We build handling equipment for small foundries and machine shops, and sell it through dealers who install and service it.
Our customers still move heavy castings by hoist, so we want to offer a six-axis robot arm with a gripper, on its own pedestal.

1. Volume: 500 machines a year, in small batches.
2. Payload: 165 kg at the tool flange, gripper included. Castings weigh up to 140 kg, with their balance point up to 350 mm in front of the flange.
3. Castings are 200 to 220 mm wide. They are carried level, held by their sides 170 to 220 mm above the underside, and must not be marked.
4. With no casting held, the gripper carries flat packing of up to 5 kg on top.
5. The wrist centre reaches at least 2.3 m from the swivel axis. The arm swivels through at least 320°.
6. The first three axes reach 90°/s and the wrist axes 120°/s. Positions repeat within ±0.5 mm.
7. If power or air fails, the arm stays where it is and the casting stays held.
8. The pedestal's foot fits in 1.2 x 1.0 m. Motors, gears and the arm's supply sockets sit at least 600 mm above the floor, clear of pallet trucks. The whole machine weighs at most 2,000 kg.
9. The tool mount follows ISO 9409-1-125-6-M10, so dealers can fit other tools.
10. It runs from our existing cabinet: six servo amplifiers at 400 V, and 24 V for brakes and gripper. Air is 6 bar through 10 mm tube.
11. It works indoors at 0 to 40 °C, in dust and oil mist, for two shifts a day.
12. A dealer can change any wrist motor without taking the arm apart.
13. We are machinists and fitters. We have no machine that generates or laps curved gear teeth.

---

**165 kg at the end of a long arm**

A 140 kg casting leaves 25 kg for the gripper. With the casting 350 mm out and the gripper's own centre at about 160 mm, the joint centre lies 0.32 m in front of the flange. I use that for every load case.

I make the lower arm 1,150 mm long and set the wrist centre 1,075 mm along and 250 mm above the elbow, which is 1,104 mm in a straight line. The shoulder stands 285 mm in front of the swivel axis and leans 76° forward, so the reach is 285 + 1,150 sin 76° + 1,104 = 2,505 mm. That lets the arm work at 2.3 m without being stretched straight.

At full reach the payload gives the shoulder 165 x 9.81 x 2.76 = 4.5 kN m, and I estimate 5.7 for the arm itself. The cycloidal reducer I want is rated at 7.0, so something must carry part of the 10.2. A counterweight giving 3.5 kN m on a 0.5 m lever would weigh about 710 kg and break the mass limit. A nitrogen spring beside the arm does it for about 40 kg. It is pinned 815 mm above and 155 mm below the shoulder axis. With the arm fully forward its line passes 142 mm from that axis, and 25 kN x 0.142 = 3.5 kN m. The drive keeps 6.7, and just under 6.8 with the arm leaning about 65°. At 0 °C the gas pushes 7% less, which takes that to 7.0.

The spring pushes off to one side, so it tilts the reducer's bearings. I estimate 14.3 of their 15 kN m at the swivel's peak torque. With the arm drawn in it could be more, so the controller holds the swivel to 200°/s², which leaves up to 14.7. The spring pushes 7% more at 40 °C, which could take that past 15, so the limit must be worked out again from weighed parts and lowered if need be. The upper pin is 55 mm thick. At twice the spring's force, 52 kN acting 53 mm from its boss, it sees about 170 MPa. Needle bearings run directly on it, so it is case-hardened steel.

The elbow is tighter. With the forearm nearly level the payload gives 165 x 9.81 x 1.65 = 2.67 kN m and the arm about 1.0 more. The motor can hold 28.4 x 185 x 0.85 = 4.5, but the reducer is rated at 3.72. This sets the forearm's length: another 150 mm would add 165 x 9.81 x 0.147 = 0.24 kN m and overload the reducer by about 5%. The peak rating is 9.31 and the arm rarely rests there, but it would cost life. As it is, the 3.67 lies less than 2% under the rating and rests on my guess for the arm, so everything beyond the elbow must be weighed.

For the swivel I estimate 2,640 kg m² at full reach, of which the load is 165 x 3.05² = 1,530. The peak of 7,840 N m gives 3.0 rad/s², so 90°/s takes about 0.5 s.

**Three drives through one forearm**

Motors at the wrist would be simpler, but three of 8.5 kg at 1.10 m would add 0.28 kN m to an elbow that has none to spare. I put them behind the forearm. The roll motor drives a hollow reducer. The bend motor turns a splined tube along the forearm, and the twist motor a 16 mm shaft inside it.

With the wrist bent square, roll and bend each carry about 0.91 kN m. Roll gives 8.34 x 129.9 x 0.85 = 0.92, and bend is rated at 1.0. Twist gives 0.54, which allows the load to sit 0.33 m off its axis.

Bevel gears turn the corners at the wrist. Spiral teeth would run quieter, but we can't make them, so these are straight, milled one gap at a time, hardened and tumbled. At the axes' top speeds they run at 7 to 8 m/s, where 5 suits such teeth. They will be loud and wear sooner. A screw plug in the gear cover lets the fitter check backlash, and shims set it.

**Iron, aluminium and plate**

At 500 a year, sand castings with cores suit the hollow links. I use ductile iron for the base, turret, lower arm, elbow housing and wrist, with drafted walls and 4 mm of stock where seats are milled. The lower arm's walls are about 20 mm. At its waist, the shoulder's full peak of 17.5 kN m over roughly 500,000 mm³ gives 35 MPa, so stiffness and pouring set the walls. The forearm is cast aluminium to spare the elbow. Its narrowest part, 144 mm outside and 112 inside, carries about 2.2 kN m at 12 MPa. Steel half rings lie under the screw heads at its root.

The pedestal is welded from S235 plate, with leaning walls 9.5 mm thick. Its top is ground and drilled after welding, so the base sits on a flat face. Spur gears are hobbed and case-hardened, most flat steel parts laser-cut, and spacers turned.

**A hand that carries before it squeezes**

If the fingers held the casting by friction alone, at 0.6 and with a factor of two, each would need about 2,300 N and an 80 mm cylinder. I let a steel jaw under the casting carry the weight. Then 40 mm cylinders do: pulling at 6 bar, each gives 686 N. Both fingers ride on one profile rail, and two racks and a pinion keep them centred.

Rubber on jaw and fingers resists 0.6 x (1,373 + 2 x 686) = 1,650 N lengthwise, or 11.8 m/s² on 140 kg. At full reach the casting circles at 3.08 m, which takes 7.6 m/s² at 90°/s and 11.4 at the swivel's top speed of 110°/s. That leaves almost nothing at 110 and a factor of only 1.55 at 90, and a casting that slips is thrown. While one is held, a monitored limit in the controller keeps to half the grip, 5.9 m/s², which means 79°/s at 3.08 m. The jaw bolts on at four heights. Above the hand lies a flat aluminium plate with three rubber strips for the packing. It lies loose on them and slides at 0.6 x 9.81 = 5.9 m/s², so with packing aboard the limit is half of that, 2.9, or 58°/s where its middle circles at 2.86 m. Starting and braking count too: the 200°/s² that the bearings allow would put 3.5 x 2.86 = 10 m/s² on the packing. So at full reach the same limits hold the swivel to 110°/s² with a casting and 58°/s² with packing. At speed both pulls combine, so the controller must limit their resultant.

**Cables, building and service**

Three keyed plugs of different shell sizes enter the base, so none fits another's place. Their cables lie in a slack loop, rise through the hollow swivel and are sorted in a box on the turret. A sleeved bundle runs on to the elbow, clamped once and free to bow at both joints. The gripper's supply hose hangs outside to the floor, where the installer must guard it.

Motors, reducers, bearings, seals, gas spring, rail, cylinders and valve are bought. The build runs from pedestal to base and turret, then shoulder, elbow, forearm and wrist. Both long shafts are fixed in their gears on the bench. The roll and bend motors each come out with pinion and seal, and the twist motor unplugs from its spline. The gas spring is pinned empty and filled in place. Once its side plate is unscrewed, the hand comes off its back plate as one unit.

**Against the brief**

- Volume: the processes suit 500 a year; not costed.
- Payload: not shown yet. By estimate elbow and roll hold it with about 1% to spare, the shoulder with about 3% but none at 0 °C, and bend and twist with more. All that lies beyond the elbow must be weighed, and above all the hand, which comes close to its 25 kg. If it is over, the packing plate must be thinned.
- Castings: width and grip height met. The fingers close from 237 to 187 mm, and their middles stand 167 to 224 mm above the jaw's pad in four steps. With its balance point at 350 mm, a casting can reach back only 80 mm from there before it meets the hand. A 140 kg iron block that short would stand 550 mm tall at 220 wide, so I must ask how long yours are; longer ones need a shorter hand. The two screws at the jaw's tip are countersunk and lie 2.5 mm below the rubber. Button heads would stand only 0.3 mm below it, and a casting that reaches 514 mm from the flange might touch steel. Marking, and grip on oily castings, are to be tested.
- Packing: met, on a plate of 236 x 392 mm.
- Reach and swivel: met, at 2,505 mm and 360°.
- Speed: met with the hand empty, at 110°/s for the first three axes and 145°/s for the slowest wrist axis. The motors then turn at 3,200 to 3,800 rpm and give rated torque without end only to 1,500, so two-shift heating is to be tested. With a casting or packing at full reach the 90 asked is missed: by the swivel, by the shoulder at 83 and 61°/s, and with packing by the elbow at 81. If you need the 90 there, the fingers must grip harder and the packing plate must get a rim.
- Repeatability: to be tested.
- Loss of power or air: every motor has a spring-applied brake and the valve traps the air. Holding and leakage are to be tested. What a brake stop from speed does to the load must be worked out.
- Foot, height and mass: met, at 1,070 x 870 mm, 720 mm to the base's underside, and about 1,600 kg by estimate. Only the wrist's gears and the hand go lower, when the arm reaches down.
- Tool mount: met, in the screws, the 160 mm rim and the 80 mm centring bore. A bore of 63 mm would leave room for a second circle of holes, but a tool with the standard's spigot would then need an adapter.
- Air: met; the inlet takes 10 mm tube, and the grip is worked out at 6 bar.
- Cabinet: met in the number of amplifiers and the voltages. The shoulder's amplifier must give 26 A steady and 65 A at peak, and the others up to 16.5 and 41, which is to be checked. So is whether the controller can monitor speed and acceleration by what the hand carries.
- Dust and oil mist: lip seals, O-rings and gaskets are in place; to be tested.
- Heat and two shifts: not shown. The spring's filling must suit 0 to 40 °C, and the life of reducers and bevels be worked out.
- Wrist motors: met; each comes off by itself.
- Gear teeth: met, as all run straight. The noise and wear named above stay open; if life falls short, the wrist must run slower.

One more hazard is open: swivel and shoulder have mechanical stops, but the other four axes end only where the controller ends them. If it fails, the elbow can swing a casting into someone. It needs buffered stops too, whose place and force must be worked out. Nor are the others proven: the shoulder's 100 kN buffer on a 0.15 m lever holds 15 kN m of the drive's 17.5, and the swivel can bring 4.9 kJ to a bar without a buffer. The buffer must grow, and the bar be worked out.

The model that follows has no stops at the elbow yet. They hold up its release, and so do the other stops, and the limits on speed and acceleration until the controller is shown to keep them. Is a little under 80°/s enough for you with a casting at full reach, and a little under 60 with packing?

design.py (build123d, millimetres) builds the pieces and their assembly, and ends with product, the parts list, where each made piece names the folder of its shop programs. Its other words: bodies: what moves as one, the first standing still; joins: how the copies of a body hold; joints: a tree, each at 0 in the pose drawn; stops: copies that meet at the end of a range; loops: pins that close a linkage; couples: gears, screws, belts and cables; followers: pushed along until they touch; cables: drawn only; order: each copy with the way it comes from, and how far; show: about six seconds of the product at work; stands: false if it is held, hung or bolted down; mounted: what a wall, door or bench holds; pushed: stays until it is moved on; in_place: wound, tied or threaded where it sits; yearly: how many are made in a year; spec: the ratings, loads, sizes and flows of such a product; drives: what moves each axis; tools: tool points with their payload; tolerances: datums, sizes and fits that matter, by piece. Part 1 of 6:

FILE: design.py
"""Six-axis 165 kg handling robot on a pedestal, with a long-finger gripper."""

import math
from bisect import bisect
from collections import namedtuple
from functools import cache
from itertools import accumulate

from build123d import *


# Every link has x forward, y to its left and z up in the home pose.
# A profile lists (diameter, height), an outline (u, v); a third figure is a corner radius, or a chamfer if negative.
# A row of a sculpted body is (station, from, to across, from, to in depth, fullness).

X, Y, Z = Vector(1, 0, 0), Vector(0, 1, 0), Vector(0, 0, 1)
Motor = namedtuple("Motor", "name flange plate body length pilot circle screw shaft reach key rated peak kg")
Reducer = namedtuple("Reducer", "name outside pilot carrier rear flange out bore seal ratio rated peak kg")
Spur = namedtuple("Spur", "module teeth start end")
Bevel = namedtuple("Bevel", "module teeth cone toe")
Key = namedtuple("Key", "width height sunk length")
Spline = namedtuple("Spline", "outside bore groove depth")
Circlip = namedtuple("Circlip", "seat thick groove slot band")
Socket = namedtuple("Socket", "body thread pitch plug length square holes", defaults=(0, 0))
Gland = namedtuple("Gland", "place flats length")
Trunk = namedtuple("Trunk", "receptacle plug rating size at d lane")

# ---- Axes
SHOULDER_X, SHOULDER_Z = 285, 650
ARM_LENGTH = 1150
ELBOW_OFFSET = 250
FOREARM_LENGTH = 1075
WRIST_LENGTH = 225
SHOULDER_RANGE = (-60, 76)
ELBOW_FROM_LEVEL = (-230, 142.5)
RANGES = {"swivel": (-180, 180), "shoulder": SHOULDER_RANGE, "elbow": tuple(e - s for e, s in zip(ELBOW_FROM_LEVEL, SHOULDER_RANGE)),
          "roll": (-205, 205), "bend": (-120, 120), "twist": (-200, 200)}
SPEEDS = {"swivel": 110, "shoulder": 110, "elbow": 110, "roll": 175, "bend": 145, "twist": 240}
POSE = {"swivel": 30, "shoulder": 5, "elbow": 49}
HEADING = -10

# ---- Shop sizes
STOCK = 4  # machining stock on castings
LEAD_IN = 0.8
PLAY = 0.06  # off the diameter of a pilot or a running shaft
SLIP = 0.03  # off a shaft under a keyed or splined hub
TIGHT = 0.012  # interference of a ball bearing's seat, k5 or N7
PRESS = 0.04  # off a bore that holds a needle bearing or a pin
CUP_FIT = 0.02  # off a steel bore that holds a drawn needle cup, N6
FIRM = 0.03  # interference of a ground pin's r6 shank, and of a C4 ball bearing's P7 seat in aluminium
SMALL_FIRM = 0.02  # that of an r6 shank of 10 or less
DIAMOND_RELIEF = [(1, -7), (7, -7), (7, 7), (1, 7), (5, 0)]  # ground off either side of a diamond pin, in twelfths of its diameter
DOWEL_POSITION = 0.02  # diameter of the position zone of holes for a pair of round dowels
SEAL_GRIP = 0.2  # a lip seal's rubber jacket is this much larger than its seat, DIN 3760
BACKLASH = 0.14
SHIM = 0.5  # a ring behind one bevel of each pair, chosen at assembly to set the backlash
BEVEL_TIP, BEVEL_ROOT = 0.9, 1.1  # stub teeth, in modules
PITCHES = {3: 0.5, 4: 0.7, 5: 0.8, 6: 1, 8: 1.25, 10: 1.5, 12: 1.75, 14: 2, 16: 2, 20: 2.5, 24: 3}
CLEARANCES = {3: 3.4, 4: 4.5, 5: 5.5, 6: 6.6, 8: 9, 10: 11, 12: 13.5, 14: 15.5, 16: 17.5, 20: 22}
COUNTERBORES = {4: 8, 5: 10, 6: 11, 8: 15, 10: 18, 12: 20, 14: 24, 16: 26, 20: 40}
COUNTERSINKS = {4: 9}  # mouth of the 90 degree cone
BACK_FACES, BACK_FACE_ROOM = {"Forearm": (157, 19), "Wrist base": (128, 19)}, 6  # flanges faced under the screw heads: down to diameter, thickness
TOOLING = 7  # holes by which a casting is screwed to the machine's table
M8_WASHER = (8.4, 24, 2)  # DIN 9021

# ---- Bought drives
MAIN_MOTOR = Motor("AC servo motor 400 V 4.4 kW 28.4 N m at 1500 rpm, 4000 rpm at most, with 24 V brake and absolute encoder", 180, 18, 176, 232, 114.3, 200, 12, 35, 70, Key(10, 8, 5, 40), 28.4, 71.1, 23.5)
SHOULDER_MOTOR = Motor("AC servo motor 400 V 7.5 kW 48 N m at 1500 rpm, 4000 rpm at most, with 24 V brake and absolute encoder", 180, 18, 176, 320, 114.3, 200, 12, 35, 70, Key(10, 8, 5, 40), 48, 119, 38)
WRIST_MOTOR = Motor("AC servo motor 400 V 1.3 kW 8.34 N m at 1500 rpm, 4000 rpm at most, with 24 V brake and absolute encoder", 110, 12, 102, 165, 95, 130, 8, 16, 40, Key(5, 5, 3, 25), 8.34, 23.3, 8.5)
MOTOR_SHOULDER = 4  # from the flange to the shaft's shoulder
MOTOR_SOCKETS = (0.45, 0.72)  # power and encoder socket, as shares of the length
SOCKET, POWER_SOCKET = Socket(26, 23, 1, 27, 44), Socket(40, 38.1, 1.411, 44, 60)  # angled receptacles and their plugs: M23, MIL-C-5015 shell 24
REDUCERS = {
    "Swivel": Reducer("hollow cycloidal reducer 320C, 35.61 to 1, with main bearings and seals", 440, 390, 340, 20, 30, 85, 170, 240, 35.61, 3136, 7840, 79.5),
    "Shoulder": Reducer("cycloidal reducer 700N, 203.52 to 1, with main bearings for 15 kN m and seals", 395, 353, 300, 25, 40, 115, 50, 142, 203.52, 7000, 17500, 102),
    "Elbow": Reducer("cycloidal reducer 380N, 185 to 1, with main bearings and seals", 295, 255, 215, 25, 30, 100, 50, 135, 185, 3724, 9310, 41.6),
    "Roll": Reducer("hollow cycloidal reducer 120C, 36.75 to 1, with main bearings for 3.9 kN m and seals", 250, 212, 190, 16, 20, 56, 100, 140, 36.75, 1176, 2940, 19.5),
    "Bend": Reducer("cycloidal reducer 100N, 101.17 to 1 at the case, gearhead type with main bearings, seals and a splined input shaft in its own bearings", 208, 168, 146, 14, 18, 56, 28, 86, 101.17, 1000, 2500, 13),
    "Twist": Reducer("cycloidal reducer 60N, 81 to 1, gearhead type with main bearings, seals and a splined input shaft in its own bearings", 183, 150, 130, 14, 18, 54, 28, 70, 81, 600, 1500, 8.9)}
BEARINGS = {"6909-2RS C3": (45, 68, 12), "6909-2RS C4": (45, 68, 12), "6808-2RS": (40, 52, 7), "6805-2RS C3": (25, 37, 7),
            "3003": (17, 35, 14), "6814-2RS": (70, 90, 10), "NNF 5009-2LS": (45, 75, 40)}
HEAD_NEEDLES, SHAFT_NEEDLES, CROSS_NEEDLES, PINION_NEEDLES = (55, 68, 35), (17, 23, 12), (22, 28, 12), (32, 38, 20)
SEALS = {"Tube seal": (90, 110, 12), "Pinion seal": (60, 80, 8), "Input seal": (50, 72, 8), "Wrist pinion seal": (35, 52, 7), "Hub seal": (45, 62, 8),
         "Head seal": (55, 68, 8), "Roll seal": (40, 52, 5), "Quill seal": (45, 60, 8), "Twist seal": (25, 35, 7), "Bend seal": (75, 90, 8)}
CORD, CORD_GROOVE = 3, (4, 2.5)  # O-rings on the reducers' pilots and output faces
FAST_SEALS = ("Pinion seal", "Input seal", "Wrist pinion seal", "Hub seal", "Quill seal", "Twist seal")  # FKM, for 2400 to 3800 rpm in grease
WEEP_SLOT = 8  # under a main motor's flange: grease that passes the seal runs out here, not into the brake
SHIMS = {"Shaft shim": (17.1, 21), "Bevel shim": (14.1, 20), "Input shim": (16.1, 22), "Retainer shim": (60, 67.5)}
CIRCLIPS = {17: Circlip(17, 1, 16.2, 1.3, 2.3), 25: Circlip(25, 1.2, 23.9, 1.3, 3), 45: Circlip(45, 1.75, 42.5, 1.85, 4.7), 75: Circlip(75, 2.5, 72, 2.65, 7),  # DIN 471
            35: Circlip(35, 1.5, 37, 1.6, -3.4), 68: Circlip(68, 2.5, 71, 2.65, -5), 90: Circlip(90, 3, 93.5, 3.15, -6),  # DIN 472
            "H17": Circlip(17, 1.2, 15.4, 1.3, 2)}  # crescent ring, fitted from the side
SHAFT_SPLINE, TUBE_SPLINE, BEVEL_SPLINE = Spline(16, 13, 3, 1.8), Spline(30, 26, 6, 2.5), Spline(14, 12, 3, 1.3)  # straight grooves that an end mill cuts
SPLINE_GROOVES, FLANK_PLAY, SPLINE_RELIEF, SPLINE_CORNER = 8, 0.02, 0.9, 0.35  # packed with molybdenum paste; their flanks bear 7 to 38 MPa at the motors' peak torque
PILOT_LENGTH = 6  # of plain bore that centres a splined bevel

# ---- Pedestal
PEDESTAL_HEIGHT = 720
PEDESTAL_X = -25
FOOT_SIZE, FOOT_CORNER, FOOT_T = (1070, 870), 40, 25.4
ANCHORS, ANCHOR_D = (980, 780), 26
TOP_SIZE, TOP_CORNER, TOP_T = (760, 680), 20, 38.1
TOP_UNDER = 683
TOP_GRIND = 0.3  # the top is rough-milled as a loose plate; the stress-relieved weldment is then ground flat by this much, and drilled
BASE_PIN = (298, 204)  # a round dowel, and a diamond pin opposite it
WALL_T = 9.53
WALL_REACH = (447, 355)  # from the middle to the end and the side walls, at the foot
WALL_LEAN = (8, 5)

# ---- Base
SOLE = [(-390, -275, 30), (320, -275, 30), (320, 275, 30), (-390, 275, 30)]
SOLE_T, PAD_T = 20, 37
BASE_EYES = (510, 480)  # M20 threads for the four DIN 580 eyebolts that lift the robot
BASE_PAD = [(150, 122, 10), (319, 122, 10), (319, 274, 30), (150, 274, 10)]
BASE_DRUM = [(0, -STOCK), (540, -STOCK), (528, 250, 10), (0, 250)]
BASE_WELL = [(0, 158), (370, 158), (374, 146), (492, 146, 10), (500, 260), (0, 260)]
BASE_NOSE, BASE_NOSE_Z = [(-330, -128, 22), (310, -128, 24), (310, 128, 24), (-330, 128, 22)], 206
PANEL_X = -430
BASE_BOX, BASE_BOX_X = [(-266, -STOCK), (266, -STOCK), (260, 218, 16), (-260, 218, 16)], -300
BASE_BOX_WALL = 14
BASE_BOX_ROOM = [(-242, 24, 12), (242, 24, 12), (242, 198, 12), (-242, 198, 12)]
BASE_TUNNEL = [(-105, 24, 12), (105, 24, 12), (105, 108, 12), (-105, 108, 12)]
BASE_END_ROOMS = [(-330, -102), (286, -102, 10), (286, 102, 10), (-330, 102)]
BASE_NOSE_ROOM = [(150, -108), (290, -108, 14), (290, 108, 14), (150, 108)]
BASE_ROOM = [(0, -20), (504, -20), (496, 122, 12), (100, 122), (100, 170), (0, 170)]
SWIVEL_Z = 235  # face of the reducer's flange
# The swivel's stop is a bar that stands in a fan-shaped pocket behind the drum. The turret's dog tips it over, and is stopped 2 degrees past 180 either way
STOP_X, STOP_Z, STOP_LEAN = -282, 150, 23
STOP_BAR, STOP_BORE, STOP_POCKET = (32, 128, 25.4), 12.2, 28  # width, length between its round ends, thickness
STOP_BLOCK, STOP_BLOCK_X = [(-34, 116, 10), (34, 116, 10), (90, 246, 8), (-90, 246, 8)], (-316, -240)
STOP_DOG, STOP_DOG_Z = [(230, -26), (262, -18), (296, -18, 3), (296, 18, 3), (262, 18), (230, 26)], (256, 296)
PANEL = [(-257, 3, 8), (257, 3, 8), (257, 217, 16), (-257, 217, 16)]
PANEL_T, GASKET_T, PANEL_SPACER = 4.76, 6, (6.4, 10, 4)  # the spacers leave the foam two thirds of its thickness
EARTH_POINTS, EARTH_SPOT, PANEL_EARTH = [(-180, -84), (-146, -140)], (40, 1.5), (-190, 56)  # bright spot faces under the base's deck, and a masked spot on the panel
EARTH_LUG, EARTH_WASHER = (6.4, 10, 1.7), (6.4, 11, 0.7)
TRUNKS = [  # three shell sizes of MIL-C-5015, so that no plug fits another's place; lane is the cable's place in the swivel's tube
    Trunk("Receptacle", "Supply plug", "shell 36, 500 V, 73 A", Socket(52.4, 57.15, 1.588, 63, 76, 63.5, 49.2), (-4, 66), 24, (-9, 9)),
    Trunk("Wrist receptacle", "Wrist supply plug", "shell 32, 500 V, 23 A", Socket(47.6, 50.8, 1.411, 56, 72, 57.2, 44.45), (-78, 66), 18, (13, 9)),
    Trunk("Signal receptacle", "Signal plug", "shell 40, 85 contacts, 13 A", Socket(58.7, 63.5, 1.588, 69, 80, 69.9, 55.6), (74, 66), 18, (-9, -13))]
AIR_LANE = (11, -12)
TRUNK_CLAMP_X, TRUNK_CLAMP, TRUNK_SQUEEZE = -196, (80, 30), 0.6  # diameter and width; its rubber insert's holes are that much under size
# From the clamp the trunks lie in a slack loop round the base (x, y, heading): over 1 m of each takes the swivel's 180 degrees
TRUNK_LOOP = [(-80, 82, 76), (24, 165, 0), (157, 117, -42), (215, -5, -90), (163, -85, -157), (67, -67, -225)]
DRAIN_Y, DRAIN_PORT = -70, (-269, 56)  # a tube leads the swivel's old grease from under its reducer out through the wall
AIR_INLET = (0, 160)
BOARD_AT, BOARD_SIZE, BOARD_HOLES, BOARD_T, STANDOFF = (165, 120), (110, 60), (100, 50), 1.6, 10
BOARD_PLUGS = [(-36, 12), (-36, -8), (14, -16)]  # battery, spare battery, encoders
BATTERY_AT, BATTERY_SIZE, BATTERY_HOLES = (-165, 120), (62, 36, 20), 76

# ---- Turret
DECK_Z = 385
TURRET_FOOT = [(0, SWIVEL_Z - STOCK), (448, SWIVEL_Z - STOCK), (448, 255), (512, 255, -2), (512, 276, 8), (474, 292, 20), (456, 380, 28), (0, 380)]
TURRET_ROOM = [(0, 220), (382, 220), (382, 358, -5), (82, 358), (82, 400), (0, 400)]
CRADLE = [(-222, 170, 420, 368, 450, 3), (-170, 130, 452, 342, 452, 3), (-60, 98, 474, 326, 456, 3), (40, 92, 478, 322, 464, 3),
          (140, 92, 476, 322, 470, 3), (190, 96, 470, 328, 490, 3), (236, 120, 440, 350, 500, 3)]
CRADLE_ROOM = [(-235, 235, 340, 388, 420, 2), (-170, 160, 410, 366, 420, 3), (-110, 184, 436, 350, 420, 3), (-60, 212, 448, 346, 421, 3), (60, 212, 452, 344, 440, 3),
               (116, 204, 450, 345, 444, 3), (160, 198, 448, 346, 428, 3), (215, 240, 410, 365, 422, 3)]
CRADLE_LOFT = [(-140, 146, 260, 380, 414, 3), (-52, 124, 270, 382, 417, 3), (40, 118, 300, 382, 436, 3), (180, 118, 270, 382, 432, 3)]  # room over the swivel gear
CHEEK = [(296, -120, 290, 120, 212, 3), (335, -175, 385, 130, 256, 3.5), (385, -195, 452, 145, 284, 4), (480, -150, 494, 176, 306, 5),
         (560, -2, 504, 184, 310, 5), (630, 61, 505, 185, 310, 5), (870, 65, 505, 185, 310, 5)]
CHEEK_R = 220
CHEEK_BARREL = [(0, 92), (412, 92, 12), (436, 146, 20), (436, 215), (0, 215)]
CHEEK_CUP = [(0, 82), (363, 82), (363, 126), (345, 130), (345, 159), (406, 159, -3), (416, 330), (0, 330)]
CHEEK_ROOM = [(-272, 210, 244, 366, 402, 3), (-200, 208, 246, 364, 404, 3), (-140, 170, 240, 344, 440, 3), (-60, 202, 250, 340, 474, 3), (60, 204, 248, 336, 490, 3),
              (120, 164, 246, 328, 468, 3), (165, 146, 244, 322, 448, 3), (205, 148, 262, 344, 432, 3), (285, 150, 252, 338, 420, 3), (380, 172, 266, 376, 438, 3), (440, 205, 266, 424, 474, 3)]
CHEEK_POCKET = [(-110, 440, 12), (136, 440, 12), (54, 592, 14)]
SHOULDER_Y = 195  # face of the reducer's flange, as near to the balancer as the arm's root allows
MOTOR_WALL = 49  # from a main reducer's flange to its motor
MOTOR_PLATE = [(0, 28), (342, 28, 2), (345, -STOCK), (399, -STOCK), (401, 28), (399, 46, 3), (262, 46, 3), (258, MOTOR_WALL + STOCK), (0, MOTOR_WALL + STOCK)]
SWIVEL_PINION, SWIVEL_WHEEL = Spur(2.5, 21, 84, 118), Spur(2.5, 105, 0, 30)
SWIVEL_CENTRES = SWIVEL_WHEEL.module * (SWIVEL_PINION.teeth + SWIVEL_WHEEL.teeth) / 2
SWIVEL_WHEEL_Z = 265
CABLE_TUBE = ([(90, 0, -1.5), (90, 226), (90.08, 227), (90.08, 255), (96, 255), (96, 261, -1)], [(78, 0, -2), (78, 261, -2)])
CABLE_TUBE_Z = 130
TUBE_GROMMET, GROMMET_SPREAD = [(0, -30), (78.6, -30, -2), (78.6, 0), (96, 0), (96, 5, 3), (0, 5)], 1.5
BUFFERS, BUFFER_SIZE, BUFFER_STUD = [(436, 4, 473), (118, 20, 488)], (80, 30), (12, 18)
STOP_ANGLES = (SHOULDER_RANGE[1] + 2, SHOULDER_RANGE[0] - 2)  # here the arm's two lugs lie flat on them
STOP_LUG = [(-62, 0), (40, 0, 6), (40, 18, 20), (4, 110), (-62, 110)]  # outward and upward from the buffer's face
STOP_LUG_WIDTH = 76
TURRET_PLUG, TURRET_PLUG_RISE = (468, -90, 419), 30
TURRET_BOX, TURRET_BOX_SIZE, TURRET_BOX_PITCH = (5, -180), (160, 160, 90), 122
VISE_POST, VISE_POST_Y = (60, 20), -194  # the vise grips the casting here; it is milled off afterwards
FORKS, FORK_Y, FORK_Z = (150, -150), 296, 384  # shipping brackets, fitted on the left only; a crane lifts the robot by its base
FORK_EAR = (150, 100, 16, 76)  # angle: the leg that stands out, the leg on the turret, wall, length
FORK_WEB = [(316, 342, 6), (430, 342, 60), (520, 372, 80), (596, 456), (424, 456), (410, 432, 15), (336, 424, 12)]
FORK_WEB_T = 15.88
FORK_POCKET, FORK_POCKET_AT = (200, 120, 12, 24, 50), (522, 516)  # box tube: width, height, wall, corner, length

# ---- Lower arm
ARM = [(-175, -36, 70, -175, 175, 4), (20, -38, 72, -174, 174, 4), (150, -58, 78, -150, 150, 4), (330, -84, 82, -122, 122, 4),
       (540, -93, 76, -108, 108, 4), (740, -93, 66, -99, 99, 4), (840, -98, 52, -97, 97, 3.6), (900, -132, 6, -100, 100, 3.2),
       (960, -162, -74, -112, 112, 3.2), (1020, -171, -106, -130, 130, 3.5), (1120, -163, -110, -149, 149, 4), (1300, -162, -110, -150, 150, 4)]
ARM_HUB_R, ARM_HEAD_R = 175, 150
ARM_ROOM = [(60, -18, 42, -140, 140, 3.5), (150, -37, 48, -129, 129, 3.5), (330, -64, 62, -102, 102, 3.5), (540, -73, 56, -88, 88, 3.5),
            (680, -73, 49, -81, 81, 3.5), (765, -72, 44, -78, 78, 3.5), (840, -42, 30, -76, 76, 3.2), (900, -106, -24, -78, 78, 3),
            (960, -140, -104, -88, 88, 3), (1012, -148, -128, -96, 96, 3)]
HUB_COVER_Y, HUB_COVER_D, HUB_COVER_T = -42, 292, 1.9
HUB_BOSS = [(0, HUB_COVER_Y - STOCK), (296, HUB_COVER_Y - STOCK), (308, -4), (334, 40), (330, 88), (0, 88)]
HUB_POCKET = [(0, -60), (257, -60), (252, 10, 60), (226, 48, 6), (0, 48)]
HEAD_BOSS = [(0, -172), (236, -172, 5), (262, -135), (240, -97), (0, -97)]
HEAD_POCKET = [(0, -180), (212, -180), (206, -140, 5), (0, -140)]
CORE_HOLES, CORE_PLUG, CORE_PLUG_RIB = [(330, 84), (640, 74)], (60, 12), 0.8  # height, face; ribbed rubber cap
ARM_EYE = (112, -10, 564)  # boss with an M16 thread for an eyebolt

# ---- Balancer
BALANCER_Y = -160
UPPER_PIN_Z, LOWER_PIN_Z = 815, -155  # from the shoulder axis
UPPER_PIN_SIZE, LOWER_PIN_SIZE = (55, 70), (45, 74)  # diameter, length in the seat; for 52 kN, twice the spring's force
UPPER_PIN_PRESS, UPPER_PIN_GRIP = 0.07, 90  # a screw down its middle holds the pin on the floor of its seat
LOWER_PIN_HEAD = (54, 6)  # behind the lug
UPPER_PIN_BOSS = [(0, -80), (100, -80), (88, -26, 12), (34, -26, 4), (30, 0, 4), (0, 0)]  # inside the arm
HEAD_WIDTH, EYE_WIDTH = 94, 29
HEAD_D, EYE_D = 96, 96
EYE_TROUGH, BRACKET_GAP = EYE_D + 6, 76  # in the bracket and the turret
HEAD_COVER_T, HEAD_COVER_BORE = 7.94, 57
THRUST_T = 6
THRUST_RING = ([(72, 0, -0.5), (72, THRUST_T, -0.5)], [(55.2, 0, -0.5), (55.2, THRUST_T, -0.5)])
EYE_BEARING = BEARINGS["NNF 5009-2LS"]
EYE_NIPPLE_ANGLE = 48  # behind the rod, where it clears the bracket at both ends of the swing
HEAD_NECK = [(-36, -42, 12), (36, -42, 12), (36, 42, 12), (-36, 42, 12)]
HEAD_LENGTH, EYE_LENGTH = 128, 100
HEAD_FLANGE = [(0, -HEAD_LENGTH - STOCK), (124, -HEAD_LENGTH - STOCK), (124, 16 - HEAD_LENGTH, 2), (0, 16 - HEAD_LENGTH)]
GAS_SPRING = (112, 570, 45, 125)  # tube, its length, rod, stroke
BRACKET_Y, BRACKET_Z, BRACKET_T = -134, 455, 20
BRACKET_FOOT = [(-72, -210, 14), (72, -210, 14), (72, -56, 14), (-72, -56, 14)]
BRACKET_LUG = [(-44, 5), (44, 5), (40, 100, 38), (-40, 100, 38)]
KEEPER_T = 4.76
KEEPER_D = 56
HARNESS_STRAP = [(-40, -40, 38), (40, -40, 38), (40, 20, 40), (30, 80, 12), (-30, 80, 12), (-40, 20, 40)]
ARM_CLAMP_Z = 62
BUNDLE_D, CLAMP_REACH = 54, 52

# ---- Elbow; the gear case's outlines are about the forearm's axis
ELBOW_Y = -5  # face of the reducer's flange
ELBOW_COVER_Y = 212
ELBOW_BARREL = [(0, -86), (334, -86, 8), (350, -40, 40), (348, 60, 60), (338, 170, 20), (356, 192, 8), (356, ELBOW_COVER_Y + STOCK), (0, ELBOW_COVER_Y + STOCK)]
ELBOW_REDUCER_ROOM = [(0, -100), (308, -100), (304, -9), (247, -9), (247, 23), (0, 23)]
ELBOW_MOTOR_ROOM = [(0, 48), (312, 48, 10), (318, 250), (0, 250)]
ELBOW_WEEP = (0, 62, -174)  # drains the motor's room
LEAD_GLANDS, LEAD_BOSS = [(55, 148), (22, 150)], (46, 156, 176)  # angle behind the top, y; diameter, from, to
ELBOW_NECK = [(-128, 40, 96, -50, 105, 3), (-60, 30, 186, -70, 122, 3.5), (20, 20, 250, -80, 125, 4), (90, 30, 304, -88, 120, 4), (146, 50, 332, -94, 112, 4)]
ELBOW_NECK_ROOM = [(-40, 168, 182, -40, 86, 3), (30, 171, 238, -62, 106, 3.5), (90, 152, 280, -68, 101, 3.5), (118, 130, 274, -70, 96, 3.5),
                   (132, 120, 240, -68, 90, 3.5), (170, 110, 236, -68, 88, 3.5)]
ELBOW_COVER = [(0, 68), (54, 68, 10), (68, 24, 8), (138, 24, 10), (158, 0, 6), (178, 0)]  # radius, height of the inside
ELBOW_COVER_T = 1.9
CASE_X, ROLL_X = 262, 326  # the gear case's rear face and the reducer's flange
CASE_BARREL = [(0, 268), (268, 268, 10), (276, 300), (276, 345, 3), (0, 345)]
CASE = [(-134, 188, 20), (-134, 55, 40), (-100, -45, 60), (-52, -100, 35), (52, -100, 35), (100, -45, 60), (122, 50, 40), (122, 170, 18), (16, 170, 10), (8, 188, 10)]
CASE_FRONT = 296
# Two gussets tie the gear case to the neck's side walls: their outline from behind and from the side, and the gap between them for the motor plate
GUSSETS, GUSSETS_X = [(-88, -112), (106, -112), (124, -36), (-124, -36)], (176, 282)
GUSSET_SIDE = [(GUSSETS_X[0], -112), (269, -62, 40), (269, -36), (GUSSETS_X[1], -36), (GUSSETS_X[1], -112)]
GUSSET_GAP, GUSSET_FILLET = [(-42, -120), (42, -120), (120, -30), (-120, -30)], 5
PLATE_FACE = [(-53, -102), (53, -102), (129, -15), (129, 198), (-141, 198), (-141, -1)]  # milled for the motor plate
CASE_HUMP = [(-70, 60), (108, 60), (104, 160, 30), (-70, 160, 12)]
CASE_BOSSES = [(-80, 136, 52, 316), (-100, 108, 34, 308)]  # round swellings in front of the bend motor: y, z, diameter, face
CASE_PAD, CASE_PAD_Y = [(285, 120), (344, 120), (345, 142, 4), (384, 146, 5), (384, 174, 6), (356, 174, 3), (354, 162, 3), (328, 162, 3), (326, 174, 3), (285, 174)], (-64, 72)
CASE_PAD_HOLES, CASE_EYE = [(x, y) for x in (312, 368) for y in (-52, 60)], (308, 4)  # M8 for the user's equipment, M12 for an eyebolt
CASE_ROOMS = [(0, 0, 166, 300), (-60, 112, 120, 286), (60, 112, 72, 310), (-30, 56, 80, 286), (36, 68, 56, 308)]  # y, z, diameter, floor
CASE_FRONT_ROOM = [(0, 284), (208, 284), (208, 308), (204, 310), (204, 330), (246, 330), (246, 360), (0, 360)]
CASE_FEET = [(138, -40), (-138, -40)]  # the casting stands on them in the mill, and loses them afterwards
CASE_LUG, CASE_LUG_X = [(110, -30), (170, -14, 12), (176, 76, 12), (110, 90)], (270, 292)
LUG_RIB, LUG_RIBS, LUG_RIB_T = [(288, 104), (322, 104), (320, 146, 8), (288, 168)], (-6, 78), 10
HOLDER_HOLES, HOLDER_EYE = [(164, 24), (162, 60)], (200, 36)
SIDE_MOTORS = (60, 112)  # roll motor to the left, bend motor to the right
ROLL_MOTOR_X, BEND_MOTOR_X, TWIST_MOTOR_X = 234, 222, 228
CARRIER_D, CARRIER_T, CARRIER_CORD, CARRIER_BOSS = 108, 15, 9, 118  # a ring centres each side motor and holds its seal
SEAL_CARRIER = ([(CARRIER_D - PLAY, 0, -0.5), (CARRIER_D - PLAY, CARRIER_T, -0.5)],
                [(WRIST_MOTOR.pilot, 0, -0.5), (WRIST_MOTOR.pilot, MOTOR_SHOULDER), (SEALS["Wrist pinion seal"][1], MOTOR_SHOULDER, -LEAD_IN),
                 (SEALS["Wrist pinion seal"][1], 12), (44, 12), (44, CARRIER_T, -0.5)])
ROLL_PINION, ROLL_WHEEL = Spur(2, 28, 48, 68), Spur(2, 99, 0, 16)
BEND_PINION, BEND_WHEEL = Spur(2, 50, 38, 56), Spur(2, 77, 32, 48)
ROLL_WHEEL_X, BEND_WHEEL_X, WHEEL_BEARING_X = 304, 233, 244
BEND_WHEEL_NOSE, BEND_WHEEL_END = 104, 116
PILOT_BEARING_X, PILOT_PLAY = 340, 0.01  # the bend wheel's nose plugs into a second bearing in the roll reducer's centre gear, so that its teeth lie between two
WHEEL_SPIGOT, PASSAGES = 6, {"Swivel": 99, "Roll": 48}  # of a hollow reducer's centre gear
ROLL_RING = (264, 214, 7.94)
BOX_SIZE, BOX_HOLES = (145, 105, 70), [(-58, 38), (58, 38), (-58, -38), (58, -38)]
LEAD_GLAND_LENGTH = 20
BUNDLE_FITTING = (68, 38, 56)  # angled M63 fitting on a box's lid: diameter, height of its knee, length of its spout
ELBOW_BOX, STRAP_Y, STRAP_T = (160, 416), -143, 9.53
BOX_STRAP = [(90, 364, 8), (236, 364, 20), (262, 312, 8), (296, 312, 8), (296, 392, 8), (246, 396, 20), (230, 468, 8),
             (209, 468, 4), (209, 420, 6), (114, 420, 6), (114, 468, 4), (90, 468, 8)]

# ---- Forearm, from the roll reducer's face
FOREARM_X, WRIST_X = 382, -200  # from the elbow; the wrist's joint face from the wrist point
FOREARM_END = FOREARM_LENGTH + WRIST_X - FOREARM_X
FOREARM = [(0, -8), (208, -8), (208, 20, 4), (156, 22, 3), (156, 156, 3), (144, 162, 3), (156, 395, 6), (170, 406, 8), (170, FOREARM_END + STOCK), (0, FOREARM_END + STOCK)]
FOREARM_SEAMS, SEAM_BEAD = [(156, 90), (149.9, 276), (155.4, 384)], (6, 1)  # diameter and place; width and height
FOREARM_PAD, FOREARM_PAD_SPAN = [(0, -62), (0, -76), (40, -75, 2), (54, -68, 2), (46, -58)], (36, 100)  # flat land for the roll's zero mark, between two screws
FOREARM_ROOM = [(0, -20), (116, -20), (112, 180), (118, 420, 20), (92, 455, 10), (92, 510), (0, 510)]
COVER_CLOCK, COVER_R = 50, 86
COVER_SPAN, COVER_BOSSES = (34, 398), (66, 180, 366)
COVER_TOP, COVER_FLANGE, COVER_FOLD, COVER_T, COVER_BEND = 52, 12, 40, 1.52, 2
HALF_RING, HALF_RING_T = (79, 100, 1), 6.35  # radii and half the gap; steel under the screw heads of the aluminium flange
CENTRE_TUBE = ([(40, -24, -1), (40, 0), (124 - PLAY, 0), (124 - PLAY, 6, -0.5)], [(35, -24), (35, 6, -4)])  # closes the roll reducer's output side
GUIDE_LOOP_Z, GUIDE_WIRE, GUIDE_EYE, GUIDE_LEG = 332, 5, (7.5, 190), 68  # the conduit slides in this loop; a bend is (radius, angle)
GUIDE_LOOP, GUIDE_LEAN, GUIDE_TAIL = (75, 315), 52, 15

# ---- Shafts along the forearm, from the elbow
BEND_TUBE, BEND_TUBE_SPAN = (30, 21), (314, 960)  # fast in the quill; it floats 2 mm in the bend wheel
TWIST_SHAFT, TWIST_SHAFT_SPAN = 16, (270, 1035)  # fast in its pinion; the motor's sleeve plugs onto it
SPLINE_LENGTH, SHAFT_CHAMFER = 40, 0.45  # at either end of both shafts
SLEEVE_SEAT, SLEEVE_LENGTH = 35, 67  # the sleeve bottoms on the motor's shaft
SLEEVE = ([(28, 0, -0.5), (28, SLEEVE_LENGTH, -0.5)], [(16, 0, -0.5), (16, SLEEVE_SEAT), (SHAFT_SPLINE.bore, SLEEVE_SEAT), (SHAFT_SPLINE.bore, SLEEVE_LENGTH, -1)])
STEADY_X, STEADY_LENGTH = 655, 25
STEADY_BUSH = ([(20.6, 0, -1), (20.6, STEADY_LENGTH, -1)], [(15.9, 0, -0.5), (15.9, STEADY_LENGTH, -0.5)])

# ---- Wrist, from the wrist point
WRIST_NECK = [(0, WRIST_X - STOCK), (170, WRIST_X - STOCK), (170, -180, 3), (126, -178, 2), (122, -166, 10), (88, -135, 25), (88, 0), (0, 0)]
WRIST_NECK_ROOM = [(0, -220), (96, -220), (96, -179), (58, -179), (58, -70), (68, -66), (68, -10), (0, -10)]
CROSS_Y, BEND_Y, TWIST_X = -46, 108, 150  # faces for the cross housing and the two reducers
WRIST_HEAD = [(0, CROSS_Y - STOCK), (80, CROSS_Y - STOCK), (96, -36, 10), (96, 15, 10), (160, 40, 4), (160, 59), (0, 59)]
WRIST_HEAD_ROOM = [(0, -60), (38, -60), (38, -32), (74, -32, 5), (74, 70), (0, 70)]
WRIST_RING = [(0, 58), (208, 58, 8), (208, 94), (0, 94)]
WRIST_WEB = [(30, -96), (140, -52), (140, 52), (30, 96)]
WRIST_NOSE = [(0, 76), (66, 76, 10), (184, 116, 16), (184, TWIST_X + STOCK), (0, TWIST_X + STOCK)]
WRIST_NOSE_ROOM = [(0, 85), (60, 85, 8), (142, 120, 8), (142, 170), (0, 170)]
WRIST_SWING = [(0, -84), (80, -84), (80, -50), (90, -50), (104, -37), (104, 12), (168, 37), (168, 58), (160, 58), (160, 110), (0, 110)]  # room of the wrist base
WRIST_LIFT = 3  # the wrist body slides on this far toward its reducer, so that its ring clears the bend dowel
GEAR_BOX_R, GEAR_BOX_END, GEAR_BOX_TAPER = 64, 146, 8
GEAR_COVER_Y, GEAR_FLOOR_Y, GEAR_BOX_Y = -94, -78, -50
GEAR_SLOT, GEAR_SLOT_Z = [(53, -84), (53, -70), (62, -58), (62, -44, 6), (88, -17, 6), (132, -17, 4), (132, -84)], 29  # way of the inclined shaft
GEAR_TUNNEL, GEAR_TUNNEL_WALL = [(55, -70), (55, -41, 13), (85, -10), (116, -10), (116, -70)], 8  # closes that way between gear box and nose
GEAR_COVER_T, GEAR_COVER_H = 8, 65
GEAR_COVER_RIBS, GEAR_COVER_RIB_T = [(61, -105), (103, -98)], 10  # x and edge of the cross walls under the two bosses
GEAR_COVER_POST = [(94, -154), (114, -154), (114, -58), (96, -70), (94, -84)]  # keeps its thickness up to the lid, where the riser feeds it
REDUCER_COVER = [(0, 30), (146, 30, 4), (160, 22, 4), (184, 19, 4), (199, 11), (199, -3), (210, -3), (209, 15, 4), (194, 24, 4), (168, 27, 3), (158, 36, 4), (0, 36)]
COVER_PLUG_AT, COVER_PLUG_BOSS = Rot(0, 0, -30) * Pos(87, 0, 32), (22, 9)  # a lug on the cover's rim: diameter, height
INCLINE, INCLINE_Y = 45, -148  # the inclined shaft's angle, and where it meets the bend axis
INCLINE_X = -INCLINE_Y / math.tan(math.radians(INCLINE))
INCLINE_LENGTH = math.hypot(INCLINE_X, INCLINE_Y)
INCLINE_BOSS, NEEDLE_BOSS = (46, 63, 86), (32, 132, 147)  # diameter, from and to along that shaft; one stands next to each gear
INCLINE_BEARING, INCLINE_NEEDLES, CLIP_NOTCH = 68, 134, 24
BEND_MITRE, TWIST_MITRE = Bevel(2.5, 24, 45, 0.74), Bevel(2, 20, 45, 0.72)
CROSS_BEVEL, FLANGE_BEVEL = Bevel(2, 20, (90 - INCLINE) / 2, 0.77), Bevel(2, 24, INCLINE / 2, 0.82)
CROSS_BEVEL_END, BEND_GEAR_END, FLANGE_BEVEL_START, PINION_END, QUILL_END = 60, 48, 27, 81, 172  # hubs, from the cone's apex
BEVEL_SEAT, BEVEL_STUB = BEVEL_SPLINE.outside, 22
INPUT_STUB, END_WASHER_T = 23, 4  # a centre screw and washer clamp each reducer's bevel against its shim, on a stub that ends a shim short
BEND_GEAR_SEAT, FLANGE_BEVEL_SEAT = BEND_GEAR_END - INPUT_STUB, FLANGE_BEVEL_START + INPUT_STUB
QUILL_BEARINGS, PINION_BEARING, CROSS_BEARING, SUPPORT_BEARING = (76, 132), 61, 68, 62  # from the wrist point
PINION_NEEDLES_AT, CROSS_NEEDLES_AT = 23, 34  # the pinion's are a loose cage that runs on its journal and in the hardened quill
PINION_NEEDLES_END = PINION_NEEDLES_AT + PINION_NEEDLES[2]
PINION_SPACER = ([(37 - PLAY, PINION_NEEDLES_END, -0.3), (37 - PLAY, PINION_BEARING, -0.3)], [(33, PINION_NEEDLES_END, -0.3), (33, PINION_BEARING, -0.3)])  # guides that cage
BEND_SEAL, TWIST_SEAL, QUILL_SEAL = 53, 79, 168  # the seals' backs
PINION_CAP, CAP_FLOOR, CAP_GRIP = (22, 7), 23, 0.09  # shuts the twist pinion's splined bore
QUILL_SPACER = ([(51, 0, -0.5), (51, 44, -0.5)], [(45.2, 0, -0.5), (45.2, 44, -0.5)])
# The retainer is screwed onto a step in the wrist base and stands clear of the forearm's recess; its shim is chosen to leave the quill 0.02 to 0.05 of end float
RETAINER_NOSE, RETAINER_SEAT = QUILL_BEARINGS[1] + 12 + SHIM, 175
RETAINER = ([(68 - PLAY, RETAINER_NOSE, -0.5), (68 - PLAY, RETAINER_SEAT), (104 - PLAY, RETAINER_SEAT, -1), (104 - PLAY, 206, -1)],
            [(60, RETAINER_NOSE, -0.5), (60, QUILL_SEAL), (54, QUILL_SEAL), (54, 206, -2)])
CROSS_PILOT = 45.8  # loose in its seat: the housing centres itself in the support bearing
CROSS_HOUSING = ([(CROSS_PILOT, 33, -1), (CROSS_PILOT, -CROSS_Y), (75, -CROSS_Y, -1.5), (75, SUPPORT_BEARING), (70, SUPPORT_BEARING), (70, 73, -1), (44, 73), (44, 86, -1)],
                 [(CROSS_NEEDLES[1] - CUP_FIT, 33, -0.5), (CROSS_NEEDLES[1] - CUP_FIT, CROSS_BEARING), (35, CROSS_BEARING), (35, 86, -0.5)])
TOOL_FLANGE = [(148, -25, -1), (148, -17), (160, -17, -1), (160, 0, -1)]  # ISO 9409-1-125-6-M10
FLANGE_RECESSES = ([(130, -25, -LEAD_IN), (130, -21), (0, -21)], [(0, -8), (80, -8), (80, 0, -LEAD_IN)])  # the web between them shuts the grease in
FLANGE_CIRCLE = 125

# ---- Gripper, from the tool face
BODY_Y, BODY_Z, PLATE_T = 143, (-76, 49), 15
BACK_T, FRONT_X = 20, 185
HAND_PIN_Y = 117  # a round dowel and a diamond pin locate the hand by its deck plate
BACK_PLATE = [(-BODY_Y, -80, 4), (BODY_Y, -80, 4), (BODY_Y, 88, 4), (-BODY_Y, 88, 4)]
SHELF = [(BACK_T, -BODY_Y), (124, -BODY_Y, 8), (FRONT_X, -28), (FRONT_X, BODY_Y), (BACK_T, BODY_Y)]
FRONT_PLATE = [(-28, -82, 4), (153, -82, 14), (153, 60, 4), (-28, 60, 4)]
FRONT_HOLES = [(50, 46), (50, 28), (50, 9)]
SIDE_PLATE, SIDE_T = [(2, -62, 4), (FRONT_X, -62), (FRONT_X, -3), (2, -8, 4)], 9.53
CONDUIT_AT, CONDUIT_D = (56, -36), 30
LEAD_HOLE, LEAD_HOLE_D = (165, 50), 20
DECK_T, RAIL_Z = 25, 39  # the rail lies in a channel across the deck plate
RAIL_X, RAIL, RAIL_PITCH = 107, (23, 22, 286), 60
CARRIAGE, CARRIAGE_HOLES, CARRIAGE_Y = (48, 104.6, 40), (35, 50), 88  # for 570 N m; a grip gives it 200, and both cylinders on one finger 340
FINGER = [(34, 122), (34, 110), (79, 110, 7), (79, 54, 3), (130, 54, 3), (130, 66, 7), (165, 120, 20), (436, 120, 3), (436, 150, 3), (66, 150, 3), (66, 122, 7)]
FINGER_T, FINGER_HOLES, FINGER_STROKE = 16, (290, 342, 372, 422), 25
FINGER_SUNK = 2.5  # a pocket in either face fits over the carriage and takes the grip's moment
GRIP_PINION = Spur(1, 18, 0, 11.8)  # it meshes with a rack on each finger, so that both close toward the middle
RACK, RACK_X, RACK_Y = (12, 10), 138, (-12, 142)  # width and height, middle, ends
RACK_GAPS, RACK_HOLES = range(-2, 11), (108, 134)
PINION_SCREW = (8, 30, 6, 11)  # ISO 7379: shoulder and its length, thread and its length
PINION_SCREW_SUNK = 18  # so much of the shoulder stands in a bore in the post, which takes the racks' thrust
CYLINDER, CYLINDER_HOLES, CYLINDER_X, CYLINDER_Y = (54.5, 70), 38, 48, 72  # ISO 21287
CYLINDER_BORE = 40
CYLINDER_MOUNT_T = 12
GUIDE_X, GUIDE_WIDTH, CHANNEL = (200, 264), 56, 40
GUIDE_Z = (-84, 44)
GUIDE_CAP, GUIDE_CAP_Y = [(202, 44), (232, 44), (232, 68, 7), (270, 68, 2), (270, 82, 2), (202, 82, 2)], 28
UPRIGHT_X, UPRIGHT_Y, UPRIGHT_Z = (246, 266), 19.9, (-142, 0)
UPRIGHT_HOLES = [-11 - 19 * k for k in range(7)]
HEEL_X, HEEL_T = 220, 18  # the upright's foot reaches back, and gives the jaw's screws their lever
HEEL_ROOM_X, HEEL_ROOM_Z = 209, -56  # a pocket in the guide block takes the heel at the jaw's highest setting
JAW_HOLES = [(x, y) for x in (230, 256) for y in (-11, 11)]
ROD_STUD, ROD_RELIEF = (6, 7.9), (4.6, 2)
HEIGHT_ROD = ([(ROD_STUD[0], -ROD_STUD[1], -0.6), (ROD_STUD[0], 0), (12, 0), (12, 124, -0.5), (10, 124), (10, 136, -1)], [])
ROD_PLATE, ROD_PLATE_T, ROD_PLATE_PITCH = (20, 39, 2), 7.94, 26
JAW, JAW_T = [(192, -30, 2), (530, -30, 3), (530, 30, 3), (192, 30, 2)], 18
INSERT, INSERT_T, INSERT_EYE = [(482, -21, 7), (526, -21, 7), (526, 21, 7), (482, 21, 7)], 3.04, (500, 18)
JAW_PAD, JAW_PAD_T, JAW_PAD_X, JAW_PAD_SUNK = (180, 50, 7), 4, 384, 1.5
FINGER_PAD, FINGER_PAD_T, FINGER_PAD_X = (120, 14, 3), 1.5, 340
POST, POST_Z = [(145, -25, 2), (FRONT_X, -25, 2), (FRONT_X, 25, 2), (145, 25, 2)], 112
RISER, RISER_X = (80, 8, 10), (125, 195)  # square tube: side, wall, corner
TRAY, TRAY_T = [(12, -196, 4), (248, -196, 4), (248, 196, 4), (12, 196, 4)], 15.88

PADS, PAD, PAD_HEIGHT = [(132, -140), (132, 60), (132, 160)], [(-100, -30, 4), (100, -30, 4), (100, 30, 4), (-100, 30, 4)], 10
HUB_SIZE, HUB_AT, HUB_PORTS = (70, 70, 22), (160, 153), [(u, v) for u in (-24, -2) for v in (-22, 0, 22)]
HUB_TRUNK, HUB_HOLES = (22, 22), [(-13, 11), (22, -11)]
SENSOR_SOCKET, TRUNK_SOCKET = Socket(12, 12, 1, 17, 54), Socket(16, 16, 0.75, 20, 58)
VALVE_AT, VALVE = (100, -20), (27, 111, 18)

# ---- Dress: points on the conduit's and the bundle's way, each with the direction there
CONDUIT_ARCH = [(146, -20, 470, 0.12, 1, 0.1), (172, 120, 438, 0.26, 0.68, -0.68)]  # over the wrist motors, clear of the folded lower arm
CONDUIT_RUN = [(302, HOLDER_EYE[0], ELBOW_OFFSET + HOLDER_EYE[1], 1, 0, 0), (490, 152, 286, 1, -0.22, 0)]
CONDUIT_LOOP = [(-288, 294, 158, 0.45, 0.65, -0.6), (-205, 340, 56, 0.7, 0.05, -0.7), (-100, 322, -20, 0.85, -0.35, -0.35)]
AIR_LINES = [(19, -4), (19, 4)]  # beside the conduit's middle
BUNDLE_RISE = [(-54, -324, 778, -1.1, 0.03, 1), (-120, -298, 1030, 0.33, 0.12, 1)]  # behind the shoulder
BUNDLE_BOW = (-78, -284, 64, -0.2, 0.02, 1)  # behind the elbow
TIE, SLEEVE_BAND = (4.8, 1.2), (25, 1.5)  # width, thickness



def sin(angle):
    return math.sin(math.radians(angle))


def cos(angle):
    return math.cos(math.radians(angle))


def tan(angle):
    return math.tan(math.radians(angle))


def atan(rise, run):
    return math.degrees(math.atan2(rise, run))


def level_wrist(turn, dip):
    """Roll, bend and twist that hold the tool level and turned to the right, on a forearm that dips."""
    return {"roll": atan(tan(turn), sin(dip)), "bend": -math.degrees(math.acos(cos(turn) * cos(dip))), "twist": -atan(sin(turn), tan(dip))}


def facing(origin, way, x=None):
    """A place whose z points along way."""
    return Location(Plane(origin, x_dir=x or (Y if abs(way.X) > 0.99 else X), z_dir=way))


def point(place, *at):
    return (place * Pos(Vector(*at))).position


def direction(place, way):
    return point(place, way) - place.position


POSE |= level_wrist(POSE["swivel"] - HEADING, POSE["shoulder"] + POSE["elbow"])
BASE = Pos(0, 0, PEDESTAL_HEIGHT) * Rot(0, 0, -90)
TURRET = BASE * Rot(0, 0, POSE["swivel"])
LOWER_ARM = TURRET * Pos(SHOULDER_X, 0, SHOULDER_Z) * Rot(0, POSE["shoulder"], 0)
ELBOW = LOWER_ARM * Pos(0, 0, ARM_LENGTH) * Rot(0, POSE["elbow"], 0)
FORE = ELBOW * Pos(FOREARM_LENGTH, 0, ELBOW_OFFSET) * Rot(POSE["roll"], 0, 0)
WRIST = FORE * Rot(0, POSE["bend"], 0)
TOOL = WRIST * Pos(WRIST_LENGTH, 0, 0) * Rot(POSE["twist"], 0, 0)
UPPER_PIN = point(LOWER_ARM, 0, BALANCER_Y, UPPER_PIN_Z)
LOWER_PIN = point(TURRET, SHOULDER_X, BALANCER_Y, SHOULDER_Z + LOWER_PIN_Z)
BALANCER = facing(UPPER_PIN, (UPPER_PIN - LOWER_PIN).normalized(), direction(TURRET, Y).cross(UPPER_PIN - LOWER_PIN))
BALANCER_ROD = BALANCER * Pos(0, 0, -(UPPER_PIN - LOWER_PIN).length)
FRAMES = {"frame": BASE, "swivel stop": BASE, "turret": TURRET, "lower arm": LOWER_ARM, "elbow housing": ELBOW, "forearm": FORE, "wrist": WRIST, "tool": TOOL,
          "left finger": TOOL, "right finger": TOOL, "grip pinion": TOOL, "balancer": BALANCER, "balancer rod": BALANCER_ROD,
          "swivel wheel": TURRET, "swivel rotor": TURRET, "shoulder rotor": TURRET, "elbow rotor": ELBOW, "roll wheel": ELBOW, "roll rotor": ELBOW,
          "bend rotor": ELBOW, "bend shaft": FORE, "bend input": FORE, "twist shaft": FORE, "cross shaft": FORE, "inclined shaft": WRIST, "twist input": WRIST}


def on_shoulder(y, way=Y):
    return facing((SHOULDER_X, y, SHOULDER_Z), way)


def on_forearm(x, way=X, y=0, z=0):
    return facing((x, y, ELBOW_OFFSET + z), way)


def across(y, way=Y, z=0):
    return facing((0, y, z), way)


# Places on their links; a reducer's and a motor's z points toward the motor's rear.
REDUCER_AT = {"Swivel": Pos(0, 0, SWIVEL_Z), "Shoulder": on_shoulder(SHOULDER_Y), "Elbow": across(ELBOW_Y), "Roll": on_forearm(ROLL_X, -X),
              "Bend": across(BEND_Y), "Twist": facing((TWIST_X, 0, 0), -X)}
CARRIER_AT = {"Swivel": Pos(0, 0, SWIVEL_Z), "Shoulder": across(SHOULDER_Y), "Elbow": across(ELBOW_Y, z=ARM_LENGTH),
              "Roll": facing((ROLL_X - FOREARM_LENGTH, 0, 0), -X), "Bend": across(BEND_Y), "Twist": facing((TWIST_X - WRIST_LENGTH, 0, 0), -X)}
REDUCER_BODIES = {"Swivel": ("turret", "frame", "swivel wheel"), "Shoulder": ("turret", "lower arm", "shoulder rotor"),  # case, carrier, input
                  "Elbow": ("elbow housing", "lower arm", "elbow rotor"), "Roll": ("elbow housing", "forearm", "roll wheel"),
                  "Bend": ("wrist", "forearm", "bend input"), "Twist": ("wrist", "tool", "twist input")}
MOTOR_AT = {"Swivel": facing((-SWIVEL_CENTRES, 0, DECK_Z), Z, -X),
            "Shoulder": facing((SHOULDER_X, SHOULDER_Y + MOTOR_WALL, SHOULDER_Z), Y, -Z),
            "Elbow": facing((0, ELBOW_Y + MOTOR_WALL, 0), Y, -X),
            "Roll": facing((ROLL_MOTOR_X, SIDE_MOTORS[0], ELBOW_OFFSET + SIDE_MOTORS[1]), -X, Y),
            "Bend": facing((BEND_MOTOR_X, -SIDE_MOTORS[0], ELBOW_OFFSET + SIDE_MOTORS[1]), -X, -Y),
            "Twist": facing((TWIST_MOTOR_X, 0, ELBOW_OFFSET), -X, -Y)}
PEDESTAL_AT = Pos(PEDESTAL_X, 0, -PEDESTAL_HEIGHT)
SHOULDER_SEAT = REDUCER_AT["Shoulder"] * Pos(0, 0, -REDUCERS["Shoulder"].flange)
TOP_AT = PEDESTAL_AT * Pos(0, 0, TOP_UNDER)
PANEL_AT = facing((PANEL_X - PANEL_SPACER[2] - PANEL_T, 0, 0), X)
TRUNK_CLAMP_AT = facing((TRUNK_CLAMP_X, 0, BASE_ROOM[2][1]), -Z, Y)
STOP_AT = facing((STOP_X - STOP_BAR[2] / 2, 0, STOP_Z), X)
DRAIN_AT, DRAIN_PORT_AT = facing((0, DRAIN_Y, BASE_ROOM[2][1]), -Z), facing((0, *DRAIN_PORT), -Y)
BRACKET_AT = Pos(SHOULDER_X, 0, BRACKET_Z)
TURRET_PLUG_AT = facing(TURRET_PLUG, Vector(cos(TURRET_PLUG_RISE), 0, sin(TURRET_PLUG_RISE)), Y)
BOX_AT = [Pos(*TURRET_BOX, DECK_Z), facing((ELBOW_BOX[0], STRAP_Y - STRAP_T, ELBOW_BOX[1]), -Y, -X)]
UPPER_BOSS_Y, UPPER_END_Y = BALANCER_Y + HEAD_WIDTH / 2 + THRUST_T + 0.2, BALANCER_Y - HEAD_WIDTH / 2 - HEAD_COVER_T - THRUST_T - 0.2
LOWER_BOSS_Y, LOWER_END_Y = BALANCER_Y + EYE_BEARING[2] / 2, BALANCER_Y - EYE_BEARING[2] / 2
HEAD_COVER_AT = across(-HEAD_WIDTH / 2, -Y)
HEAD_NIPPLE_AT, EYE_NIPPLE_AT = facing((HEAD_D / 2, 0, 0), X), Rot(0, -EYE_NIPPLE_ANGLE, 0) * Pos(0, 0, EYE_D / 2)
STRAP_AT = across(UPPER_END_Y, -Y, UPPER_PIN_Z)
KEEPER_AT = facing((SHOULDER_X, LOWER_END_Y, SHOULDER_Z + LOWER_PIN_Z), -Y)
LEAD_GLAND_AT = [Rot(0, -angle, 0) * Pos(0, y, LEAD_BOSS[2]) for angle, y in LEAD_GLANDS]
CASE_PAD_AT = Pos(0, 0, ELBOW_OFFSET + CASE_PAD[-1][1])
FOREARM_AT = facing((FOREARM_X - FOREARM_LENGTH, 0, 0), X, Vector(0, sin(COVER_CLOCK), cos(COVER_CLOCK)))
GUIDE_LOOP_AT = FOREARM_AT * facing((COVER_R, 0, GUIDE_LOOP_Z), X)
UP_FOREARM, TO_REDUCER, TO_COVER = facing((0, 0, 0), -X), across(0), across(0, -Y)  # from the wrist point
INCLINE_WAY = Vector(cos(INCLINE), sin(INCLINE), 0)
INCLINE_AT = facing((INCLINE_X, 0, 0), -INCLINE_WAY, Z)
FLANGE_AT = facing((0, 0, 0), X)
CARRIAGE_Z = RAIL_Z + CARRIAGE[2]
FINGER_Z = CARRIAGE_Z + FINGER_T / 2 - FINGER_SUNK
FINGER_AT = [Pos(0, 0, FINGER_Z), Pos(0, 0, FINGER_Z) * Rot(180, 0, 0)]
CYLINDER_AT = [facing((CYLINDER_X, side * CYLINDER_Y, FINGER_Z), Y * side, Z) for side in (1, -1)]
ROD_PLATE_AT = Pos(sum(UPRIGHT_X) / 2, 0, UPRIGHT_Z[1])
HEIGHT_ROD_AT = ROD_PLATE_AT * Pos(0, 0, ROD_PLATE_T)
JAW_PAD_AT = Pos(JAW_PAD_X, 0, UPRIGHT_Z[0] - JAW_PAD_SUNK)
GRIP_PINION_AT = facing((POST[0][0], 0, FINGER_Z), -X, Z)
SHELF_Z = (BODY_Z[0] + PLATE_T / 2, BODY_Z[1] - PLATE_T / 2)
TRAY_Z = POST_Z + RISER[0]
HUB_PLACE = facing((HUB_AT[0], RISER[0] / 2, HUB_AT[1]), Y)


# ---- Screws, dowels and their holes

Bore = namedtuple("Bore", "at way d depth kind thread pitch", defaults=("drill", 0, 0))  # way points out of the metal
Bolts = namedtuple("Bolts", "body places d length grip standard", defaults=("ISO4762",))  # places lie on the tapped face, z toward the head
Seat = namedtuple("Seat", "place top steps")  # steps: (diameter or outline, floor, "fit" if it has a lead-in), from the mouth inward


def circle(place, diameter, count, start=0):
    return [place * Rot(0, 0, start + 360 * k / count) * Pos(diameter / 2, 0) for k in range(count)]


def spots(place, points):
    return [place * Pos(u, v) for u, v in points]


def grid(place, width, height):
    return spots(place, sorted({(u * width / 2, v * height / 2) for u in (-1, 1) for v in (-1, 1)}))


def lifted(place, height, over=False):
    return place * Pos(0, 0, height) * Rot(180 * over, 0, 0)
